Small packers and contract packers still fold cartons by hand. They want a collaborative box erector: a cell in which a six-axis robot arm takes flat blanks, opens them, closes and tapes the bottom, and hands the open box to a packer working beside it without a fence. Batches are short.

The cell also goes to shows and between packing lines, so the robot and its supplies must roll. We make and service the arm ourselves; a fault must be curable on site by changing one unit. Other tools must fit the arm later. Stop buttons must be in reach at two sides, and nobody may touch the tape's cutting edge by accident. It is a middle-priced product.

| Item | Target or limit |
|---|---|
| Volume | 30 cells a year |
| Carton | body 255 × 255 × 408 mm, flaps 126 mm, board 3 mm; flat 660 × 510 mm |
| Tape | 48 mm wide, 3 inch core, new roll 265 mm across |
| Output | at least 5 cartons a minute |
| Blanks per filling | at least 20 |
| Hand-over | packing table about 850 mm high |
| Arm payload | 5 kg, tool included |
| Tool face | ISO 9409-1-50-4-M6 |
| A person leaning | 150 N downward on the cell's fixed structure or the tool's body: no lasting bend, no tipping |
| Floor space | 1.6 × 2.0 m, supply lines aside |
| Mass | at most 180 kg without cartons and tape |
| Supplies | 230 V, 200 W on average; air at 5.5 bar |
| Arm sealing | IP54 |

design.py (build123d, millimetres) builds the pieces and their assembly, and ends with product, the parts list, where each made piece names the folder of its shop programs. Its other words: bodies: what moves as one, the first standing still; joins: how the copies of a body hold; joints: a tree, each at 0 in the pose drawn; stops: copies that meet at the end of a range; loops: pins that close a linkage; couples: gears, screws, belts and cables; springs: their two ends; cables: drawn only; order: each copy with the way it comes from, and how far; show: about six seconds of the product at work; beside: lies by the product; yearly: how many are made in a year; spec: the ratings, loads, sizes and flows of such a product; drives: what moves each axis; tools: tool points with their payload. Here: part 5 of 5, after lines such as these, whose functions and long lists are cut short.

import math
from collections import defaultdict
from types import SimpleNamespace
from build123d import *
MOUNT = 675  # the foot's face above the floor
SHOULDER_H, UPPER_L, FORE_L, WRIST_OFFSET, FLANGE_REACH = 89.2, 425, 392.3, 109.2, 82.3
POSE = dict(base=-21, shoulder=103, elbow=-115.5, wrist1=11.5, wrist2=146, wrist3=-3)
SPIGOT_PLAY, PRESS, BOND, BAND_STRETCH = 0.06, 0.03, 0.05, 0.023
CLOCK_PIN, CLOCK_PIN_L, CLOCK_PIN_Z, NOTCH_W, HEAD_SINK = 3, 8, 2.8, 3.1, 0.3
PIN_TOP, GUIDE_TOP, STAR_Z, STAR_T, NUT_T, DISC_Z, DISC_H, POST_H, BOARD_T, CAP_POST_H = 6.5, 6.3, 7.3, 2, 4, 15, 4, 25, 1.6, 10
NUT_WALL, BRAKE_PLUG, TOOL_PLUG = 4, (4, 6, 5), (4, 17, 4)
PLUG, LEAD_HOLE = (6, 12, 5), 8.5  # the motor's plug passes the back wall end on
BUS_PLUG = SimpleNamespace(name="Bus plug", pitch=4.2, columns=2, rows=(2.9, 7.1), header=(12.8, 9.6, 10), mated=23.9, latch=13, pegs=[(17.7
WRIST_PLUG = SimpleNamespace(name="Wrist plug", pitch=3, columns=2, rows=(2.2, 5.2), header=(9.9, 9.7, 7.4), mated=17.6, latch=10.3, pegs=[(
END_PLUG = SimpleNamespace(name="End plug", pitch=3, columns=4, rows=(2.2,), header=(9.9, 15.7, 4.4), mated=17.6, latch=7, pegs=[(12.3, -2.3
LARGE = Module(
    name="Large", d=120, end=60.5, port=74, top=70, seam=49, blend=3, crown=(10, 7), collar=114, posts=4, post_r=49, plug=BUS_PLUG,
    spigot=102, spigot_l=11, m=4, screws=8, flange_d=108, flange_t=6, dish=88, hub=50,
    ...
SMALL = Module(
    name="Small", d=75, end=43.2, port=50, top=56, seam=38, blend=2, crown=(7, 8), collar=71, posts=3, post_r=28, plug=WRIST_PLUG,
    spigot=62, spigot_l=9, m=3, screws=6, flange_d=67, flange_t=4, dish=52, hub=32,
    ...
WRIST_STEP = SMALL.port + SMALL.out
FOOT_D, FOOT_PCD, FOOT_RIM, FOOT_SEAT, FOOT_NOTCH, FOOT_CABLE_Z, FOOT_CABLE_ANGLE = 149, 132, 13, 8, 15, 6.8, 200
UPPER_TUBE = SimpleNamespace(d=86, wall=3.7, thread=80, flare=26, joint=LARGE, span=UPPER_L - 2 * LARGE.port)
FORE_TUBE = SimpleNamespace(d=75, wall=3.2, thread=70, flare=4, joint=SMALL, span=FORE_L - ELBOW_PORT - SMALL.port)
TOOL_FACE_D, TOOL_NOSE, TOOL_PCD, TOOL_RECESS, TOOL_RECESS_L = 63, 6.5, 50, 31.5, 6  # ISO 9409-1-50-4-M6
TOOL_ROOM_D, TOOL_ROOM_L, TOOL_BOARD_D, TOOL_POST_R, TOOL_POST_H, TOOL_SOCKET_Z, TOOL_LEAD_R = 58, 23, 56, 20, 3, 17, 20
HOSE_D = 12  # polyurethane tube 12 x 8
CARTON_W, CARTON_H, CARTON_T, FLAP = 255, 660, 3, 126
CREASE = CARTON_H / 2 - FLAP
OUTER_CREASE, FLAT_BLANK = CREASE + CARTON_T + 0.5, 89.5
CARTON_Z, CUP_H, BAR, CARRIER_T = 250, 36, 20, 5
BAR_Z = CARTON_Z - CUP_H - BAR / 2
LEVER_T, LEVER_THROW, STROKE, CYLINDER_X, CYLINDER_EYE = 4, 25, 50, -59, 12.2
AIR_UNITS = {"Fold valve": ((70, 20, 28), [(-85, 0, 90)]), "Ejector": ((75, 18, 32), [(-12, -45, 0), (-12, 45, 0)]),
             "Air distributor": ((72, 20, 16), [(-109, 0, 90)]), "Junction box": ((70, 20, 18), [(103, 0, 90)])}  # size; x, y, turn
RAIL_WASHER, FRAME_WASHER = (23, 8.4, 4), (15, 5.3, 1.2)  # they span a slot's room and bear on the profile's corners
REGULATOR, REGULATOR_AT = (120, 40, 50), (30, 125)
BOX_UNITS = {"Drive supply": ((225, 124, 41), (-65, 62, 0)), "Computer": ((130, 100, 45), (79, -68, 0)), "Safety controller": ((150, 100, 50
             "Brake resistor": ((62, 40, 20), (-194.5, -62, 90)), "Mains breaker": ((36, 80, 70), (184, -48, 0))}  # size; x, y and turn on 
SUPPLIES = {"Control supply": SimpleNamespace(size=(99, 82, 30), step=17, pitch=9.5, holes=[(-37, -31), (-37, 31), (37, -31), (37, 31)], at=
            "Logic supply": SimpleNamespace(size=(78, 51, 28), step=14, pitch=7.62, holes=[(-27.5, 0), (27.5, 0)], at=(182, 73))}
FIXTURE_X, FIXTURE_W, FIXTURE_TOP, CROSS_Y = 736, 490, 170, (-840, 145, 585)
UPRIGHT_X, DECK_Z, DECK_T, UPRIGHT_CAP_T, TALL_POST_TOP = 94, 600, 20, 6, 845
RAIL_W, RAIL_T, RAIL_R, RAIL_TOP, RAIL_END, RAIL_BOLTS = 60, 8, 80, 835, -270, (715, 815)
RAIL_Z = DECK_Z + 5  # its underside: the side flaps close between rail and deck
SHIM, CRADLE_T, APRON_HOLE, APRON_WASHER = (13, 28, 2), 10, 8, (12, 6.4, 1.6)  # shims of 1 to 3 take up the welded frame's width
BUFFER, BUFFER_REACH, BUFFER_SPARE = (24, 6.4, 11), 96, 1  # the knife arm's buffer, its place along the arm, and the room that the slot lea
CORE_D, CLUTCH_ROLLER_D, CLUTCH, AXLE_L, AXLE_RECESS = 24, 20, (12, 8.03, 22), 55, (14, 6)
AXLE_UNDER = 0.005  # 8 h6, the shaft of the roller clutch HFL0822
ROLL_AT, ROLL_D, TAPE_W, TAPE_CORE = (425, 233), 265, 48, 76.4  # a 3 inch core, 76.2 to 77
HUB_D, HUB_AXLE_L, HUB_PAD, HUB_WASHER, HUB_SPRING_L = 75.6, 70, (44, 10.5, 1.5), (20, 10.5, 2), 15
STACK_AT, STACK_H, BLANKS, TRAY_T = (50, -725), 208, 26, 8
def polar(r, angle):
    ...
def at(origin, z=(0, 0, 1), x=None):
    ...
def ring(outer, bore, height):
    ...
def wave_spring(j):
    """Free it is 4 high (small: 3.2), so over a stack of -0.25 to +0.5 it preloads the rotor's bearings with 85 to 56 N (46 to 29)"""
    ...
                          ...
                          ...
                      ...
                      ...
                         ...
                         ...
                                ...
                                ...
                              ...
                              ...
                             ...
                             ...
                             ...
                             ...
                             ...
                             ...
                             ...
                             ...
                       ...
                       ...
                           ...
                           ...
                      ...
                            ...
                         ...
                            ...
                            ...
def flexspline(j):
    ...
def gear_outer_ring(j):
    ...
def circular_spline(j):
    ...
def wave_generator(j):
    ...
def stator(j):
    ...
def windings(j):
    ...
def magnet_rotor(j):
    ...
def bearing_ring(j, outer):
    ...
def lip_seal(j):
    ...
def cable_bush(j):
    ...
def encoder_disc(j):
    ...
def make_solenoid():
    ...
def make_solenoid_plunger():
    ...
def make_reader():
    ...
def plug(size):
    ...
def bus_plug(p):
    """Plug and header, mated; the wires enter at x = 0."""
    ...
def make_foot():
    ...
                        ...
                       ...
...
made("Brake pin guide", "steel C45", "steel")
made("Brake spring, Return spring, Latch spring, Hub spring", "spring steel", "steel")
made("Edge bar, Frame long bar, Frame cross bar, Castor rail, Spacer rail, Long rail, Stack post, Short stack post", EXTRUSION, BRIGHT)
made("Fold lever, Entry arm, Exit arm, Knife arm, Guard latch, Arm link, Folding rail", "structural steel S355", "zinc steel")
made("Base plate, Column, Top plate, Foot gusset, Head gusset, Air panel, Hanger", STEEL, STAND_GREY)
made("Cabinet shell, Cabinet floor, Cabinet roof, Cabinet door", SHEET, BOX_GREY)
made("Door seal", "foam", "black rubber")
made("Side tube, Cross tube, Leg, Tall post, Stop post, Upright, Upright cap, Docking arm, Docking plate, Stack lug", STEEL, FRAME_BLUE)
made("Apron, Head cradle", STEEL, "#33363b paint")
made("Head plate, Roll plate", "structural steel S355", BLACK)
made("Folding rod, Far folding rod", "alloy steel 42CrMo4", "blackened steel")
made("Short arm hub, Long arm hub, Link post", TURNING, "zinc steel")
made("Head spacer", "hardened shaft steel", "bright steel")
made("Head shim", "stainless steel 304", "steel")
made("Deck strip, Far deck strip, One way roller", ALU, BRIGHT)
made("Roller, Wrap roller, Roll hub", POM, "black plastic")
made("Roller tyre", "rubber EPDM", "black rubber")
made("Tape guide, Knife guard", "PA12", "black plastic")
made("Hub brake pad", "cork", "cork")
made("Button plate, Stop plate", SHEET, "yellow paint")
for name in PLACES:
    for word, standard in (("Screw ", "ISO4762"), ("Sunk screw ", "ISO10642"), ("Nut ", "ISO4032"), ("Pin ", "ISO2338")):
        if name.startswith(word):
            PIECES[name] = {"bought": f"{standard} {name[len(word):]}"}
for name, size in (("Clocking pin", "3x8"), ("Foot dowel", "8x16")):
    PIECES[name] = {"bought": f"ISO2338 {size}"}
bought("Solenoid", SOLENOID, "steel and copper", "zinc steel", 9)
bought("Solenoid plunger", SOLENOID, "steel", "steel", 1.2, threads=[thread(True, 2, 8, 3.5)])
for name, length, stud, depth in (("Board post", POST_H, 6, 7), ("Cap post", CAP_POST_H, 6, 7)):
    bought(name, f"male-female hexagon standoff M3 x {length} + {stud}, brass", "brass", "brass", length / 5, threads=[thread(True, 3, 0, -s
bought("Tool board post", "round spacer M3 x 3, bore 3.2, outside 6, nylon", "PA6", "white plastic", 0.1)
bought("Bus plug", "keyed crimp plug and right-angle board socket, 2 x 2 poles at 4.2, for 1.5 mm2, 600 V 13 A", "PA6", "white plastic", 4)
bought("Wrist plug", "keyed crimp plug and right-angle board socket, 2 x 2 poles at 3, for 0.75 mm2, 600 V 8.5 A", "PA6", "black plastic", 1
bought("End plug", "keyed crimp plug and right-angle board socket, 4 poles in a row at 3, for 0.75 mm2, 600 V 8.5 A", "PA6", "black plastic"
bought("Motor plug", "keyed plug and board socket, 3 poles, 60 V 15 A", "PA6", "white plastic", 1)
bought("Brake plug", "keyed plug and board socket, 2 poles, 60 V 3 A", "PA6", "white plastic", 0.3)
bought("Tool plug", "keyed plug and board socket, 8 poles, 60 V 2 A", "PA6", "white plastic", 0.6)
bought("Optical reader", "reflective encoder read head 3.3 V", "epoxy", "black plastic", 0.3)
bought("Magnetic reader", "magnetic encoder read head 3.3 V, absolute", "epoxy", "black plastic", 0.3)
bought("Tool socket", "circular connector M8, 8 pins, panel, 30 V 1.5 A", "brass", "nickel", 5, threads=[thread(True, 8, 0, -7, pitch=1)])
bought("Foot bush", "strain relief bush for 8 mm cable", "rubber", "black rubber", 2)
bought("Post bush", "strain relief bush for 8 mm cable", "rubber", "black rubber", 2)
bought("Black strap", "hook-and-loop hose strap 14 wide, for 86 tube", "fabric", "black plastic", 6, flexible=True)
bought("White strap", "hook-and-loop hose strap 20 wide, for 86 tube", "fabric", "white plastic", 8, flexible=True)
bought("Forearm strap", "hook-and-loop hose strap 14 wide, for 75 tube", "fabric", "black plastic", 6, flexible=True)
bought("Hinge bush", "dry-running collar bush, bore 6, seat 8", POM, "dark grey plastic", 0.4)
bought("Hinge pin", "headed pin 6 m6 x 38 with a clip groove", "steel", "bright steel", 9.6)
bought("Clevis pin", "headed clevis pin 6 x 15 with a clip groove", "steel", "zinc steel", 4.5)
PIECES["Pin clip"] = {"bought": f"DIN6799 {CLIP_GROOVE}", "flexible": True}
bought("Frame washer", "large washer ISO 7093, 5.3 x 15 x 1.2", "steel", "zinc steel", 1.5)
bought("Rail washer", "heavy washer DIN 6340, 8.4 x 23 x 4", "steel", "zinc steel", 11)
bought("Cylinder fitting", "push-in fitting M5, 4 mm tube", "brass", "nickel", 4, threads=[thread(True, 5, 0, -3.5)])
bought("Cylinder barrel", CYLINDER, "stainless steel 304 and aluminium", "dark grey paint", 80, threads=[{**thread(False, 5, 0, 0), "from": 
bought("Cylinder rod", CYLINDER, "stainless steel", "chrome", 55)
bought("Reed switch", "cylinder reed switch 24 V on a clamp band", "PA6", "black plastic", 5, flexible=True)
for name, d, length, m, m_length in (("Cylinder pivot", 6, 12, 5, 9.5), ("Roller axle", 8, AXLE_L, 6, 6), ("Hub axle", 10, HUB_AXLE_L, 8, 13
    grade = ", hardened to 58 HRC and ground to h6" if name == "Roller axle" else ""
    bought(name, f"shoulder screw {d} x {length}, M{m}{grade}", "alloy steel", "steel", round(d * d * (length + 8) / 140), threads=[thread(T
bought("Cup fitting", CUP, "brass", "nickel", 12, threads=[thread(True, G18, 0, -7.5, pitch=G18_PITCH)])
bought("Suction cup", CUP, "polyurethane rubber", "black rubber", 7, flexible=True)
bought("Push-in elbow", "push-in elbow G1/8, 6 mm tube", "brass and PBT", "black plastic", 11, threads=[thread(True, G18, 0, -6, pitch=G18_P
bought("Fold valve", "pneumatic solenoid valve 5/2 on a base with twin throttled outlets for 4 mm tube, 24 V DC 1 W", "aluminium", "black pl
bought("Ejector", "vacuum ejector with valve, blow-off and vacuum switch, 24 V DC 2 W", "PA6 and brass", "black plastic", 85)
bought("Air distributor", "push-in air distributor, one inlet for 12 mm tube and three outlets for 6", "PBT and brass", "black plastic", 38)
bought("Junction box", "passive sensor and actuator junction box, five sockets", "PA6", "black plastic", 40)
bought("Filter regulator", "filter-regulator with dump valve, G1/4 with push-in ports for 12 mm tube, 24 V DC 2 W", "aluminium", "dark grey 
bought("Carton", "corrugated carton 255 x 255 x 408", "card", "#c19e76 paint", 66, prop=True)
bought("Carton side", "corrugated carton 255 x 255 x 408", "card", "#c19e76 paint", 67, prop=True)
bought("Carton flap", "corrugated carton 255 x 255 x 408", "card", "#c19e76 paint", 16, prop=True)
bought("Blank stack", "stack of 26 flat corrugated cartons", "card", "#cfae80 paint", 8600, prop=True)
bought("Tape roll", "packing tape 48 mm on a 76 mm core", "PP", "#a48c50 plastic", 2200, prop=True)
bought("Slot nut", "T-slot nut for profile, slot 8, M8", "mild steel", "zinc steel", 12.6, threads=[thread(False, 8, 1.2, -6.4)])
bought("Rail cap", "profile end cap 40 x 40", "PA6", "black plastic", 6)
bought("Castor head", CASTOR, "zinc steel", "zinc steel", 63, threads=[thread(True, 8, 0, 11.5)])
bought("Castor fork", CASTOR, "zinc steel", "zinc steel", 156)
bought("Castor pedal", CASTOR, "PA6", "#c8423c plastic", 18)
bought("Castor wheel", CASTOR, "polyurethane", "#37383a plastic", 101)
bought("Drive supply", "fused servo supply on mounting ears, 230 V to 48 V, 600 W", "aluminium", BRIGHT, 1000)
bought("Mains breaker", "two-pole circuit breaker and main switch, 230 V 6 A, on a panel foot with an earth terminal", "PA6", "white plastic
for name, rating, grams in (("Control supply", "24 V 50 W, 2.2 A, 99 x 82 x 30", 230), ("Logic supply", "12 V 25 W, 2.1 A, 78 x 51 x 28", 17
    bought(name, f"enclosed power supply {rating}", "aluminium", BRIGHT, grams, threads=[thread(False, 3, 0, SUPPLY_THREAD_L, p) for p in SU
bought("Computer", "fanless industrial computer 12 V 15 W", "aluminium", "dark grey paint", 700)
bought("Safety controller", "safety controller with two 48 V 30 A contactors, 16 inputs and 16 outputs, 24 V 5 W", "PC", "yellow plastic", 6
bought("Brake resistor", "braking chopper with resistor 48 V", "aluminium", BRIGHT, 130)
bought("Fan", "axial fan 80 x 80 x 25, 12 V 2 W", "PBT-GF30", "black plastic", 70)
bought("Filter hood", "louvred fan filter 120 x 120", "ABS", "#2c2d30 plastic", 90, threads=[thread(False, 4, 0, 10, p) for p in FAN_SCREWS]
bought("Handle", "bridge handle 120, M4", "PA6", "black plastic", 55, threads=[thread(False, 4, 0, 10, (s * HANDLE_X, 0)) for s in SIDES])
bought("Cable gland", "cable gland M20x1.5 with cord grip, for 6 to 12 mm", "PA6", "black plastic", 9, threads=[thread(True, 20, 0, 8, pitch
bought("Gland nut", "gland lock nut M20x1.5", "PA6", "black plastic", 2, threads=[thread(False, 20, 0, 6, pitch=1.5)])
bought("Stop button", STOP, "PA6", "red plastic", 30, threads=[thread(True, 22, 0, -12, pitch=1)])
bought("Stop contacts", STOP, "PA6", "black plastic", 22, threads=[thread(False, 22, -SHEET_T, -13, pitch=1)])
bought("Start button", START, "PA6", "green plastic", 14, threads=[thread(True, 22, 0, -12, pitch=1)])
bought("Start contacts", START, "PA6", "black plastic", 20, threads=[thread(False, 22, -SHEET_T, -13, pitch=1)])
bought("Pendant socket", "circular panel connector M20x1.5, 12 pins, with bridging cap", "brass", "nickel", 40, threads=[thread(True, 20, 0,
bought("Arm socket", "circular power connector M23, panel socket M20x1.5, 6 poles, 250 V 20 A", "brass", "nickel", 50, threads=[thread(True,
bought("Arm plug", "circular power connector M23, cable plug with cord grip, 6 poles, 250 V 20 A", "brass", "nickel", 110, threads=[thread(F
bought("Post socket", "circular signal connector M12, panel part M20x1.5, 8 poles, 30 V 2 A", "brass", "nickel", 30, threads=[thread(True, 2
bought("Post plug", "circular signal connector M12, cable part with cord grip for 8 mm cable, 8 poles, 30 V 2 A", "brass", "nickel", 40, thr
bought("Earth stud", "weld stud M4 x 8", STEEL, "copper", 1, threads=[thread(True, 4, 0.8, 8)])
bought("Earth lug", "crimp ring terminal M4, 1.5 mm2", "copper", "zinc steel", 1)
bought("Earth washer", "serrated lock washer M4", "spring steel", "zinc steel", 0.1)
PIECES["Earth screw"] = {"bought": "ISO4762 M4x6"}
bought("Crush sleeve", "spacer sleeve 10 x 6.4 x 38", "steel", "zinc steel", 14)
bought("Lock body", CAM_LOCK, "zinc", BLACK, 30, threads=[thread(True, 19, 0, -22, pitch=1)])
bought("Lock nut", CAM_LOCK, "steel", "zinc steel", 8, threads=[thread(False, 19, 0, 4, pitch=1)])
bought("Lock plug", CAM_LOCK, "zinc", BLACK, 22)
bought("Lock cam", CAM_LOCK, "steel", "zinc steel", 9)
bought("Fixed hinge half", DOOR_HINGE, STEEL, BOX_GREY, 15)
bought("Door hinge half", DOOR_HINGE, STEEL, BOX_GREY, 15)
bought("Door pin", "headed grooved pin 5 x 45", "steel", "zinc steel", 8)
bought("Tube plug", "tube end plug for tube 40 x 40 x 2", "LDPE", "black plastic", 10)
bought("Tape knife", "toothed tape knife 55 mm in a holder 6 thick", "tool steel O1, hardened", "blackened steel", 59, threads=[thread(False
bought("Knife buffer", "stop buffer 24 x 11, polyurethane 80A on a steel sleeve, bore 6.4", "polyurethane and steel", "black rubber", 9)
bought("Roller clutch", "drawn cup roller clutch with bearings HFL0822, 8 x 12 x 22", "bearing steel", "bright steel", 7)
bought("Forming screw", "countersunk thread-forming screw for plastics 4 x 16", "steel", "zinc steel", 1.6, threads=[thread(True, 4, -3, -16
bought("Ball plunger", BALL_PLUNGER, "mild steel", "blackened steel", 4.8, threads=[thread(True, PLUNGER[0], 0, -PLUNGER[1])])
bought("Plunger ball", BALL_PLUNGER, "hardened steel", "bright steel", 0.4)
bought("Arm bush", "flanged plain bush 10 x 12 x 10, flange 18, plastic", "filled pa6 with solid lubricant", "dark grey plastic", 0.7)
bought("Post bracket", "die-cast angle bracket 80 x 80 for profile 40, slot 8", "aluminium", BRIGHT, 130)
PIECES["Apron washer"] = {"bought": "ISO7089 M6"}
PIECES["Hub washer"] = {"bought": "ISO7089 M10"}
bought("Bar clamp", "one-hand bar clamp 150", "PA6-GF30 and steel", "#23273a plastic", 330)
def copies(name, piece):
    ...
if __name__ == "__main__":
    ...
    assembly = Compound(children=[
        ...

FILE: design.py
        *copies("Screw M8x65", cap_screw(8, 65)),  # Screw M8x65
        *copies("Castor rail", make_castor_rail()),  # Castor rail
        *copies("Screw M8x95", cap_screw(8, 95)),  # Screw M8x95
        *copies("Rail cap", make_rail_cap()),  # Rail cap
        *copies("Castor head", make_castor_head()),  # Castor head
        *copies("Castor fork", make_castor_fork()),  # Castor fork
        *copies("Castor pedal", make_castor_pedal()),  # Castor pedal
        *copies("Castor wheel", make_castor_wheel()),  # Castor wheel
        *copies("Base plate", make_base_plate()),  # Base plate
        *copies("Column", make_column()),  # Column
        *copies("Top plate", make_top_plate()),  # Top plate
        *copies("Foot gusset", make_foot_gusset()),  # Foot gusset
        *copies("Head gusset", make_head_gusset()),  # Head gusset
        *copies("Air panel", make_air_panel()),  # Air panel
        *copies("Hanger", make_hanger()),  # Hanger
        *copies("Screw M8x45", cap_screw(8, 45)),  # Screw M8x45
        *copies("Filter regulator", eared_unit(REGULATOR, [HOSE_D] * 2)),  # Filter regulator
        *copies("Screw M4x6", cap_screw(4, 6)),  # Screw M4x6
        *copies("Foot dowel", dowel(8, 16)),  # Foot dowel
        *copies("Foot", make_foot()),  # Foot
        *copies("Screw M8x16", cap_screw(8, 16)),  # Screw M8x16
        *copies("Foot bush", make_foot_bush()),  # Foot bush
        *copies("Cable clamp", make_cable_clamp()),  # Cable clamp
        *copies("Large housing", make_large_housing()),  # Large housing
        *copies("Large stator", stator(LARGE)),  # Large stator
        *copies("Large windings", windings(LARGE)),  # Large windings
        *copies("Large wave spring", wave_spring(LARGE)),  # Large wave spring
        *copies("Large rotor shaft", make_large_rotor_shaft()),  # Large rotor shaft
        *copies("Large rotor", magnet_rotor(LARGE)),  # Large rotor
        *copies("Large bearing outer ring", bearing_ring(LARGE, True)),  # Large bearing outer ring
        *copies("Large bearing inner ring", bearing_ring(LARGE, False)),  # Large bearing inner ring
        *copies("Large seal plate", make_large_seal_plate()),  # Large seal plate
        *copies("Large lip seal", lip_seal(LARGE)),  # Large lip seal
        *copies("Large wave generator", wave_generator(LARGE)),  # Large wave generator
        *copies("Large flexspline", flexspline(LARGE)),  # Large flexspline
        *copies("Large roller bearing ring", gear_outer_ring(LARGE)),  # Large roller bearing ring
        *copies("Large circular spline", circular_spline(LARGE)),  # Large circular spline
        *copies("Screw M4x25", cap_screw(4, 25)),  # Screw M4x25
        *copies("Large output flange", make_large_output_flange()),  # Large output flange
        *copies("Large cable bush", cable_bush(LARGE)),  # Large cable bush
        *copies("Large cable tube", make_large_cable_tube()),  # Large cable tube
        *copies("Screw M4x14", cap_screw(4, 14)),  # Screw M4x14
        *copies("Large slide ring", make_large_slide_ring()),  # Large slide ring
        *copies("Clocking pin", dowel(CLOCK_PIN, CLOCK_PIN_L)),  # Clocking pin
        *copies("Large star wheel", make_large_star_wheel()),  # Large star wheel
        *copies("Large slip spring", ring(LARGE.star_seat + 7, LARGE.star_seat + 0.5, LARGE.slip_l + 0.2)),  # Large slip spring
        *copies("Large ring nut", make_large_ring_nut()),  # Large ring nut
        *copies("Brake spring", make_brake_spring()),  # Brake spring
        *copies("Brake pin", make_brake_pin()),  # Brake pin
        *copies("Brake pin guide", make_brake_pin_guide()),  # Brake pin guide
        *copies("Solenoid", make_solenoid()),  # Solenoid
        *copies("Solenoid plunger", make_solenoid_plunger()),  # Solenoid plunger
        *copies("Screw M3x5", cap_screw(3, 5)),  # Screw M3x5
        *copies("Large encoder disc", encoder_disc(LARGE)),  # Large encoder disc
        *copies("Large magnet ring", ring(LARGE.magnet_d, LARGE.tube_d + BOND, 3)),  # Large magnet ring
        *copies("Board post", standoff(POST_H, 6, 7)),  # Board post
        *copies("Large drive board", make_large_drive_board()),  # Large drive board
        *copies("Large tube bush", make_large_tube_bush()),  # Large tube bush
        *copies("Bus plug", bus_plug(BUS_PLUG)),  # Bus plug
        *copies("Motor plug", plug(PLUG)),  # Motor plug
        *copies("Optical reader", make_reader()),  # Optical reader
        *copies("Magnetic reader", make_reader()),  # Magnetic reader
        *copies("Brake plug", plug(BRAKE_PLUG)),  # Brake plug
        *copies("Cap post", standoff(CAP_POST_H, 6, 7)),  # Cap post
        *copies("Small housing", make_small_housing()),  # Small housing
        *copies("Small stator", stator(SMALL)),  # Small stator
        *copies("Small windings", windings(SMALL)),  # Small windings
        *copies("Small wave spring", wave_spring(SMALL)),  # Small wave spring
        *copies("Small rotor shaft", make_small_rotor_shaft()),  # Small rotor shaft
        *copies("Small rotor", magnet_rotor(SMALL)),  # Small rotor
        *copies("Small bearing outer ring", bearing_ring(SMALL, True)),  # Small bearing outer ring
        *copies("Small bearing inner ring", bearing_ring(SMALL, False)),  # Small bearing inner ring
        *copies("Small seal plate", make_small_seal_plate()),  # Small seal plate
        *copies("Small lip seal", lip_seal(SMALL)),  # Small lip seal
        *copies("Small wave generator", wave_generator(SMALL)),  # Small wave generator
        *copies("Small flexspline", flexspline(SMALL)),  # Small flexspline
        *copies("Small roller bearing ring", gear_outer_ring(SMALL)),  # Small roller bearing ring
        *copies("Small circular spline", circular_spline(SMALL)),  # Small circular spline
        *copies("Screw M3x20", cap_screw(3, 20)),  # Screw M3x20
        *copies("Small output flange", make_small_output_flange()),  # Small output flange
        *copies("Small cable bush", cable_bush(SMALL)),  # Small cable bush
        *copies("Small cable tube", make_small_cable_tube()),  # Small cable tube
        *copies("Screw M3x10", cap_screw(3, 10)),  # Screw M3x10
        *copies("Small slide ring", make_small_slide_ring()),  # Small slide ring
        *copies("Small star wheel", make_small_star_wheel()),  # Small star wheel
        *copies("Small slip spring", ring(SMALL.star_seat + 7, SMALL.star_seat + 0.5, SMALL.slip_l + 0.2)),  # Small slip spring
        *copies("Small ring nut", make_small_ring_nut()),  # Small ring nut
        *copies("Small encoder disc", encoder_disc(SMALL)),  # Small encoder disc
        *copies("Small magnet ring", ring(SMALL.magnet_d, SMALL.tube_d + BOND, 3)),  # Small magnet ring
        *copies("Small drive board", make_small_drive_board()),  # Small drive board
        *copies("Small tube bush", make_small_tube_bush()),  # Small tube bush
        *copies("Wrist plug", bus_plug(WRIST_PLUG)),  # Wrist plug
        *copies("End plug", bus_plug(END_PLUG)),  # End plug
        *copies("Sunk screw M4x12", sunk_screw(4, 12)),  # Sunk screw M4x12
        *copies("Large band", make_large_band()),  # Large band
        *copies("Upper tube", make_upper_tube()),  # Upper tube
        *copies("Upper tube end", make_upper_tube_end()),  # Upper tube end
        *copies("Elbow piece", make_elbow_piece()),  # Elbow piece
        *copies("Forearm tube", make_forearm_tube()),  # Forearm tube
        *copies("Forearm tube end", make_forearm_tube_end()),  # Forearm tube end
        *copies("Sunk screw M3x10", sunk_screw(3, 10)),  # Sunk screw M3x10
        *copies("Small band", make_small_band()),  # Small band
        *copies("Tool flange", make_tool_flange()),  # Tool flange
        *copies("Tool socket", make_tool_socket()),  # Tool socket
        *copies("Tool board post", ring(6, 3.2, TOOL_POST_H)),  # Tool board post
        *copies("Tool board", make_tool_board()),  # Tool board
        *copies("Tool plug", plug(TOOL_PLUG)),  # Tool plug
        *copies("Large gasket", make_large_gasket()),  # Large gasket
        *copies("Large cap", make_large_cap()),  # Large cap
        *copies("Screw M3x12", cap_screw(3, 12)),  # Screw M3x12
        *copies("Small gasket", make_small_gasket()),  # Small gasket
        *copies("Small cap", make_small_cap()),  # Small cap
        *copies("Screw M3x8", cap_screw(3, 8)),  # Screw M3x8
        *copies("Carrier plate", make_carrier_plate()),  # Carrier plate
        *copies("Cup bar", make_cup_bar()),  # Cup bar
        *copies("Cylinder post", make_cylinder_post()),  # Cylinder post
        *copies("Screw M5x30", cap_screw(5, 30)),  # Screw M5x30
        *copies("Screw M5x16", cap_screw(5, 16)),  # Screw M5x16
        *copies("Edge bar", make_edge_bar()),  # Edge bar
        *copies("Fold valve", eared_unit(AIR_UNITS["Fold valve"][0], [4, 4, 6, 4, 4])),  # Fold valve
        *copies("Ejector", eared_unit(AIR_UNITS["Ejector"][0], [6] * 3)),  # Ejector
        *copies("Air distributor", eared_unit(AIR_UNITS["Air distributor"][0], [6, HOSE_D, 6, 6])),  # Air distributor
        *copies("Junction box", eared_unit(AIR_UNITS["Junction box"][0], [6] * 5)),  # Junction box
        *copies("Cup fitting", make_cup_fitting()),  # Cup fitting

        *copies("Suction cup", make_suction_cup()),  # Suction cup
        *copies("Push-in elbow", make_push_in_elbow()),  # Push-in elbow
        *copies("Hinge block", make_hinge_block()),  # Hinge block
        *copies("Hinge bush", make_hinge_bush()),  # Hinge bush
        *copies("Screw M5x40", cap_screw(5, 40)),  # Screw M5x40
        *copies("Frame long bar", make_frame_long_bar()),  # Frame long bar
        *copies("Frame cross bar", make_frame_cross_bar()),  # Frame cross bar
        *copies("Fold lever", make_fold_lever()),  # Fold lever
        *copies("Hinge pin", make_hinge_pin()),  # Hinge pin
        *copies("Clevis pin", make_clevis_pin()),  # Clevis pin
        *copies("Pin clip", make_pin_clip()),  # Pin clip
        *copies("Frame washer", ring(*FRAME_WASHER)),  # Frame washer
        *copies("Screw M5x35", cap_screw(5, 35)),  # Screw M5x35
        *copies("Cylinder barrel", make_cylinder_barrel()),  # Cylinder barrel
        *copies("Cylinder rod", make_cylinder_rod()),  # Cylinder rod
        *copies("Cylinder fitting", make_cylinder_fitting()),  # Cylinder fitting
        *copies("Cylinder pivot", shoulder_screw(6, CYLINDER_EYE, 5, 9.5)),  # Cylinder pivot
        *copies("Pin 6x12", dowel(6, 12)),  # Pin 6x12
        *copies("Reed switch", make_reed_switch()),  # Reed switch
        *copies("Gripper stem", make_gripper_stem()),  # Gripper stem
        *copies("Screw M6x16", cap_screw(6, 16)),  # Screw M6x16
        *copies("Black strap", strap(UPPER_TUBE.d, 14)),  # Black strap
        *copies("White strap", strap(UPPER_TUBE.d, 20)),  # White strap
        *copies("Forearm strap", strap(FORE_TUBE.d, 14)),  # Forearm strap
        *copies("Cabinet shell", make_cabinet_shell()),  # Cabinet shell
        *copies("Cabinet floor", make_cabinet_floor()),  # Cabinet floor
        *copies("Cabinet roof", make_cabinet_roof()),  # Cabinet roof
        *copies("Fixed hinge half", hinge_half(-1)),  # Fixed hinge half
        *copies("Earth stud", make_earth_stud()),  # Earth stud
        *copies("Earth washer", make_earth_washer()),  # Earth washer
        *copies("Earth lug", make_earth_lug()),  # Earth lug
        *copies("Nut M4", nut(4)),  # Nut M4
        *copies("Back plate", make_back_plate()),  # Back plate
        *copies("Door seal", make_door_seal()),  # Door seal
        *copies("Cable gland", make_cable_gland()),  # Cable gland
        *copies("Gland nut", make_gland_nut()),  # Gland nut
        *copies("Handle", make_handle()),  # Handle
        *copies("Screw M4x10", cap_screw(4, 10)),  # Screw M4x10
        *copies("Filter hood", make_filter_hood()),  # Filter hood
        *copies("Fan", make_fan()),  # Fan
        *copies("Screw M4x35", cap_screw(4, 35)),  # Screw M4x35
        *copies("Stop button", make_stop_button()),  # Stop button
        *copies("Stop contacts", button_contacts()),  # Stop contacts
        *copies("Start button", make_start_button()),  # Start button
        *copies("Start contacts", button_contacts()),  # Start contacts
        *copies("Button plate", make_button_plate()),  # Button plate
        *copies("Stop post", make_stop_post()),  # Stop post
        *copies("Stop plate", make_stop_plate()),  # Stop plate
        *copies("Post bush", make_foot_bush()),  # Post bush
        *copies("Pendant socket", make_pendant_socket()),  # Pendant socket
        *copies("Arm socket", make_arm_socket()),  # Arm socket
        *copies("Arm plug", make_arm_plug()),  # Arm plug
        *copies("Post socket", make_post_socket()),  # Post socket
        *copies("Post plug", make_post_plug()),  # Post plug
        *copies("Drive supply", eared_unit(BOX_UNITS["Drive supply"][0])),  # Drive supply
        *copies("Computer", eared_unit(BOX_UNITS["Computer"][0])),  # Computer
        *copies("Safety controller", eared_unit(BOX_UNITS["Safety controller"][0])),  # Safety controller
        *copies("Logic supply", enclosed_supply(SUPPLIES["Logic supply"])),  # Logic supply
        *copies("Control supply", enclosed_supply(SUPPLIES["Control supply"])),  # Control supply
        *copies("Sunk screw M3x8", sunk_screw(3, 8)),  # Sunk screw M3x8
        *copies("Brake resistor", eared_unit(BOX_UNITS["Brake resistor"][0])),  # Brake resistor
        *copies("Mains breaker", eared_unit(BOX_UNITS["Mains breaker"][0])),  # Mains breaker
        *copies("Earth screw", cap_screw(4, 6)),  # Earth screw
        *copies("Cabinet door", make_cabinet_door()),  # Cabinet door
        *copies("Door hinge half", hinge_half(1)),  # Door hinge half
        *copies("Name plate", make_name_plate()),  # Name plate
        *copies("Pendant peg", make_pendant_peg()),  # Pendant peg
        *copies("Screw M4x8", cap_screw(4, 8)),  # Screw M4x8
        *copies("Lock body", make_lock_body()),  # Lock body
        *copies("Lock plug", make_lock_plug()),  # Lock plug
        *copies("Lock nut", make_lock_nut()),  # Lock nut
        *copies("Lock cam", make_lock_cam()),  # Lock cam
        *copies("Door pin", make_door_pin()),  # Door pin
        *copies("Side tube", make_side_tube()),  # Side tube
        *copies("Cross tube", make_cross_tube()),  # Cross tube
        *copies("Leg", make_leg()),  # Leg
        *copies("Tall post", make_tall_post()),  # Tall post
        *copies("Upright", make_upright()),  # Upright
        *copies("Apron", make_apron()),  # Apron
        *copies("Upright cap", make_upright_cap()),  # Upright cap
        *copies("Docking arm", make_docking_arm()),  # Docking arm
        *copies("Docking plate", make_docking_plate()),  # Docking plate
        *copies("Stack lug", make_stack_lug()),  # Stack lug
        *copies("Screw M8x20", cap_screw(8, 20)),  # Screw M8x20
        *copies("Tube plug", make_tube_plug()),  # Tube plug
        *copies("Folding rail", make_folding_rail()),  # Folding rail
        *copies("Sunk screw M6x70", sunk_screw(6, 70)),  # Sunk screw M6x70
        *copies("Crush sleeve", make_crush_sleeve()),  # Crush sleeve
        *copies("Nut M6", nut(6)),  # Nut M6
        *copies("Entry arm", make_entry_arm()),  # Entry arm
        *copies("Arm link", make_arm_link()),  # Arm link
        *copies("Exit arm", make_exit_arm()),  # Exit arm
        *copies("Guard latch", make_guard_latch()),  # Guard latch
        *copies("Latch spring", make_latch_spring()),  # Latch spring
        *copies("Short arm hub", make_short_arm_hub()),  # Short arm hub
        *copies("Long arm hub", make_long_arm_hub()),  # Long arm hub
        *copies("Arm bush", make_arm_bush()),  # Arm bush
        *copies("Link post", make_link_post()),  # Link post
        *copies("Screw M6x25", cap_screw(6, 25)),  # Screw M6x25
        *copies("Roller", make_roller()),  # Roller
        *copies("Roller tyre", make_roller_tyre()),  # Roller tyre
        *copies("One way roller", make_one_way_roller()),  # One way roller
        *copies("Roller clutch", ring(*CLUTCH)),  # Roller clutch
        *copies("Wrap roller", make_wrap_roller()),  # Wrap roller
        *copies("Tape guide", make_tape_guide()),  # Tape guide
        *copies("Roller axle", shoulder_screw(8, AXLE_L, 6, 6, AXLE_UNDER)),  # Roller axle
        *copies("Tape knife", make_tape_knife()),  # Tape knife
        *copies("Knife arm", make_knife_arm()),  # Knife arm
        *copies("Knife buffer", ring(*BUFFER)),  # Knife buffer
        *copies("Knife guard", make_knife_guard()),  # Knife guard
        *copies("Sunk screw M4x16", sunk_screw(4, 16)),  # Sunk screw M4x16
        *copies("Forming screw", sunk_screw(4, 16)),  # Forming screw
        *copies("Head spacer", make_head_spacer()),  # Head spacer
        *copies("Roll plate", make_roll_plate()),  # Roll plate
        *copies("Return spring", make_return_spring()),  # Return spring
        *copies("Head plate", make_head_plate()),  # Head plate
        *copies("Hub spring", make_hub_spring()),  # Hub spring
        *copies("Roll hub", make_roll_hub()),  # Roll hub
        *copies("Ball plunger", make_ball_plunger()),  # Ball plunger
        *copies("Plunger ball", make_plunger_ball()),  # Plunger ball
        *copies("Hub brake pad", make_hub_brake_pad()),  # Hub brake pad
        *copies("Hub washer", ring(*HUB_WASHER)),  # Hub washer
        *copies("Hub axle", shoulder_screw(10, HUB_AXLE_L, 8, 13)),  # Hub axle
        *copies("Nut M8", nut(8)),  # Nut M8
        *copies("Tape roll", make_tape_roll()),  # Tape roll
        *copies("Head standoff", make_head_standoff()),  # Head standoff
        *copies("Sunk screw M5x16", sunk_screw(5, 16)),  # Sunk screw M5x16
        *copies("Head cradle", make_head_cradle()),  # Head cradle
        *copies("Head shim", make_head_shim()),  # Head shim
        *copies("Apron washer", ring(*APRON_WASHER)),  # Apron washer
        *copies("Screw M6x20", cap_screw(6, 20)),  # Screw M6x20
        *copies("Deck strip", make_deck_strip()),  # Deck strip
        *copies("Far deck strip", make_far_deck_strip()),  # Far deck strip
        *copies("Sunk screw M6x30", sunk_screw(6, 30)),  # Sunk screw M6x30
        *copies("Folding rod", make_folding_rod()),  # Folding rod
        *copies("Far folding rod", make_far_folding_rod()),  # Far folding rod
        *copies("Stack tray", make_stack_tray()),  # Stack tray
        *copies("Stack post", make_stack_post()),  # Stack post
        *copies("Sunk screw M8x25", sunk_screw(8, 25)),  # Sunk screw M8x25
        *copies("Short stack post", make_short_stack_post()),  # Short stack post
        *copies("Post bracket", make_post_bracket()),  # Post bracket
        *copies("Blank stack", make_blank_stack()),  # Blank stack
        *copies("Bar clamp", make_bar_clamp()),  # Bar clamp
        *copies("Carton", make_carton()),  # Carton
        *copies("Carton side", make_carton_side()),  # Carton side
        *copies("Carton flap", make_carton_flap()),  # Carton flap
    ])


def arm_angles(grip):
    axis, crease = (Vector(direction(grip, way)) for way in ((0, 0, 1), (0, 1, 0)))
    wrist = grip.position - axis * FLANGE_REACH - Vector(0, 0, MOUNT + SHOULDER_H)
    base = math.atan2(wrist.Y, wrist.X) + math.asin(WRIST_OFFSET / math.hypot(wrist.X, wrist.Y))
    ahead = Vector(math.cos(base), math.sin(base))
    pitch = math.atan2(axis.Z, axis.dot(ahead))
    fifth = Vector(0, 0, math.cos(pitch)) - ahead * math.sin(pitch)
    goal = wrist + fifth * WRIST_STEP
    r, z = goal.dot(ahead), goal.Z
    elbow = -math.acos((r * r + z * z - UPPER_L ** 2 - FORE_L ** 2) / (2 * UPPER_L * FORE_L))
    shoulder = math.atan2(z, r) - math.atan2(FORE_L * math.sin(elbow), UPPER_L + FORE_L * math.cos(elbow))
    angles = base, shoulder, elbow, pitch - shoulder - elbow, math.acos(ahead.cross(axis).Z), math.atan2(crease.dot(fifth.cross(axis)), -crease.dot(fifth))
    return {name: round(math.degrees(angle) - rest, 2) for (name, *_), angle, rest in zip(AXES, angles, POSE.values())}


def move(seconds, grip, **more):
    return {"move": {**arm_angles(grip), **{name.replace("_", " "): round(value, 1) for name, value in more.items()}}, "seconds": round(seconds, 3)}


def creases(angle):
    return dict(blank=angle, far_crease=-angle, front_crease=angle)


def over_stack(lift):
    """The cups over one wall of the top blank, which lies a little off the posts."""
    return STACK * at((-10, CARTON_W / 2 - CARTON_T - 6, TRAY_T + STACK_H + 3 * CARTON_T + CARTON_Z + lift), DOWN, (0, -1, 0))


def over_fixture(y, z, tilt=0):
    """The carton with the crease of its front flap at y and z, and its top leaning ahead."""
    return FIXTURE * Pos(0, y, z) * Rot(-tilt, 0, 0) * at((-CARTON_Z - CARTON_W / 2, CARTON_T - CARTON_W / 2, CREASE), (1, 0, 0), (0, -1, 0))


def glide(start, stations):
    """Straight moves in short steps; each station gives what has changed since the last."""
    for station in stations:
        end = {**start, **station}
        left = stations[-1]["y"] - (start["y"] + end["y"]) / 2
        speed = min(GLIDE_SPEED, math.sqrt(2 * BRAKING * left))
        seconds = max(math.hypot(end["y"] - start["y"], end["z"] - start["z"]) / speed, abs(end["tilt"] - start["tilt"]) / TILT_SPEED)
        count = math.ceil(seconds / GLIDE_STEP)
        for k in range(1, count + 1):
            now = {name: value + (end[name] - value) * k / count for name, value in start.items()}
            yield {**move(seconds / count, over_fixture(now.pop("y"), now.pop("z"), now.pop("tilt")), **now), "steady": True}
        start = end


GLIDE_SPEED, TILT_SPEED, GLIDE_STEP, HAND_OVER = 550, 80, 0.065, 116  # mm/s, degrees/s, s; the way to the packing table
BRAKING = 1500  # mm/s2; past the tape head the arm is nearly straight, and slows to rest
ON_RAIL, ON_DECK = RAIL_Z + RAIL_T + CARTON_T + 0.6, DECK_Z + OUTER_CREASE - CREASE + CARTON_T + 0.6
APPROACH = dict(y=-540, z=ON_RAIL + 90, tilt=45)
# Flaps and arms stand where rail, rods and carton push them
END_FLAPS = [(-626, 45, 48, 46), (-590, 32, 59, 46), (-574, 24, 67, 60), (-550, 18, 73, 71), (-482, 0, 90, 90)]  # y, tilt, front flap, rear flap
SIDE_FLAPS = [(-460, 9), (-390, 53), (-350, 73), (-310, 83.5), (-130, 84), (-10, 84)]  # y, angle
TAPING = [(230, 0, 0, 0), (245, 0, 0, -7), (270, 0, 0, -12.5), (305, 0, 0, -12.5), (340, 16, 0, -12.5), (364, 29.5, -3.6, -12.5), (380, 32, -5.6, -12.5), (400, 32, -7.2, -12.5),
          (450, 32, -7.7, -12.5), (530, 32, -7.7, -12.5), (550, 32, -7.7, -8.5), (708, 32, -7.7, -8.5), (744, 32, 0, -8.5), (768, 31, 0, -8.5), (798, 13, 0, -8.5), (832, 0, 0, -8.5),
          (850, 0, 0, 0)]  # y, exit arm (the entry arm follows), knife arm, guard latch
TAPE_Y = (305, 708)  # the carton draws tape from here to there
# In passing, weight asks up to 11 N m of wrist 1 and 76 of the shoulder; their gears bear 14 and 140 as a mean load.
CYCLE = [
    move(1, over_stack(400), fold=90, **creases(FLAT_BLANK)),
    move(0.45, over_stack(0)), move(0.45, over_stack(400)),  # pick it
    move(0.8, over_stack(600), fold=0, **creases(0)), move(1, GRIP),  # square it
    move(0.85, over_fixture(-400, 770, 25)), move(0.25, over_fixture(**APPROACH)),  # lean it over the rail
    *glide(dict(APPROACH, front_flap=0, rear_flap=0, near_flap=0, far_flap=0, exit_arm=0, knife_arm=0, guard_latch=0, tape_roll=0), [
        *(dict(y=y, z=ON_RAIL, tilt=tilt, front_flap=ahead, rear_flap=behind) for y, tilt, ahead, behind in END_FLAPS),
        *(dict(y=y, near_flap=angle, far_flap=angle) for y, angle in SIDE_FLAPS), dict(y=20, z=ON_DECK, near_flap=90, far_flap=90),
        *(dict(y=y, exit_arm=rollers, knife_arm=knife, guard_latch=latch, tape_roll=math.degrees(2 * max(0, min(y, TAPE_Y[1]) - TAPE_Y[0]) / ROLL_D)) for y, rollers, knife, latch in TAPING)]),
    move(0.9, at((-300, 260, 1080), (*polar(1, HAND_OVER), 0), (*polar(1, HAND_OVER - 90), 0))),  # hand it on; it waits with wrist 1 under its rating
]
HAND = 150  # N, a hand's push and the arm's force limit

product = {
    "name": "Collaborative box erector cell",
    "yearly": 30,
    "pieces": PIECES,

    "bodies": BODIES,
    "joins": JOINS,
    "joints": JOINTS,
    "stops": STOPS,
    "loops": LOOPS,
    "couples": COUPLES,
    "springs": SPRINGS,
    "drives": DRIVES,
    "tools": [{"on": "Tool flange-1", "at": point(GRIP), "payload_kg": 5}],
    # Rails
    #   230 V, 3 A: mains cord through the 6 A Mains breaker to the three supplies; cord, door, Back plate and each supply have an earth lead, lug and stud of their own.
    #   48 V, 12.5 A: Drive supply, through both contactors of the Safety controller, Arm socket, Arm plug and the arm cable, from plug to plug (Bus plug, Wrist plug, End plug)
    #     through all six joints to the Tool board; the Brake resistor takes what the motors feed back, and every board has a 54 V clamp.
    #   24 V, 2.2 A: Control supply, for the Safety controller, dump valve and switches. 12 V, 2.1 A: Logic supply, for Computer and fans.
    #   12 V, 1 A and 3.3 V, 0.25 A: a step-down converter each on every drive board (the first is rated for 100 V), for the gate drivers, and for controller and encoders;
    #     the second processor has a 3.3 V regulator of its own, and switches the gate drivers' 12 V.
    #   24 V, 0.6 A, and from it 3.3 V: made on the Tool board, for the Tool socket and its own controller.
    # Loads and inputs
    #   Motors (large 6.5 A, 15 A peak; small 0.8 A, 2.7 A peak): three half bridges on the joint's drive board, three leads, Motor plug.
    #     Ripple (large 3.3 A, 7.5 A peak): four hybrid capacitors of 1.7 A each and two ceramics a bridge; an amplifier reads each shunt at its own pads, about mid-scale.
    #   Brakes (48 V, 0.5 A for 0.1 s, then chopped to 0.13 A): two switches in series, one for each processor, and a diode on the same board, two leads, Brake plug; they fall in when the 48 V goes.
    #   Encoders: the Optical reader (rotor) and the Magnetic reader (output) are soldered under that board; both processors read them and the shunts,
    #     check each other over two lines of their own, and report to the Safety controller over the white pair, each by its own line driver;
    #     a TVS array guards the pair at every header, and 120 ohm on the Tool board close its far end.
    #   Stop buttons (tall post, by Post plug and Post socket, and stop post): two channels each, to the Safety controller, which has the drives halt the arm and after 0.5 s opens
    #     both contactors and the air dump valve, so that the brake pins rise at rest. Start button (start and reset): an input, in the post's lead.
    #   Pendant socket: a lead each to the Computer and the Safety controller.
    #   Fold valve and both ejectors (0.21 A in all): the Tool board's two outputs; two vacuum and two reed switches: its four inputs;
    #     all by Tool plug, Tool socket, tool lead and Junction box. Dump valve: its own lead from the Safety controller.
    #   Fans: a red and a black lead each from the Logic supply.
    "cables": CABLES,
    "order": ORDER,
    "beside": ["Bar clamp-2"],
    "show": CYCLE,
    "spec": {"grams": 170000,
             "volts": 230, "watts": 200, "mates": [["Tool flange-1", f"PCD {TOOL_PCD}"], ["Foot-1", f"PCD {FOOT_PCD}"]],
             "work": [{"drive": "upper piston", "by": "fluid", "out": "fold", "travel": 90, "newtons": 1500, "rated": 95}],
             "loads": [{"on": "Folding rod-1", "newtons": HAND, "way": [0, 0, -1], "at": point(PLACES["Folding rod"][0], tuple(plough_tip(-1)))},
                       {"on": "Folding rail-1", "newtons": HAND, "way": [0, 0, -1], "at": [FIXTURE_X, RAIL_END, RAIL_Z + RAIL_T]},
                       {"on": "Carrier plate-1", "newtons": HAND, "way": [0, 0, -1]}],
             "flows": [{"of": "air", "bar": 0.6, "in": point(GRIP, (*cup, CARTON_Z - CUP_H + 10)), "out": point(GRIP, (*cup, BAR_Z - BAR)), "bore": 3.5} for cup in CUPS]},
}
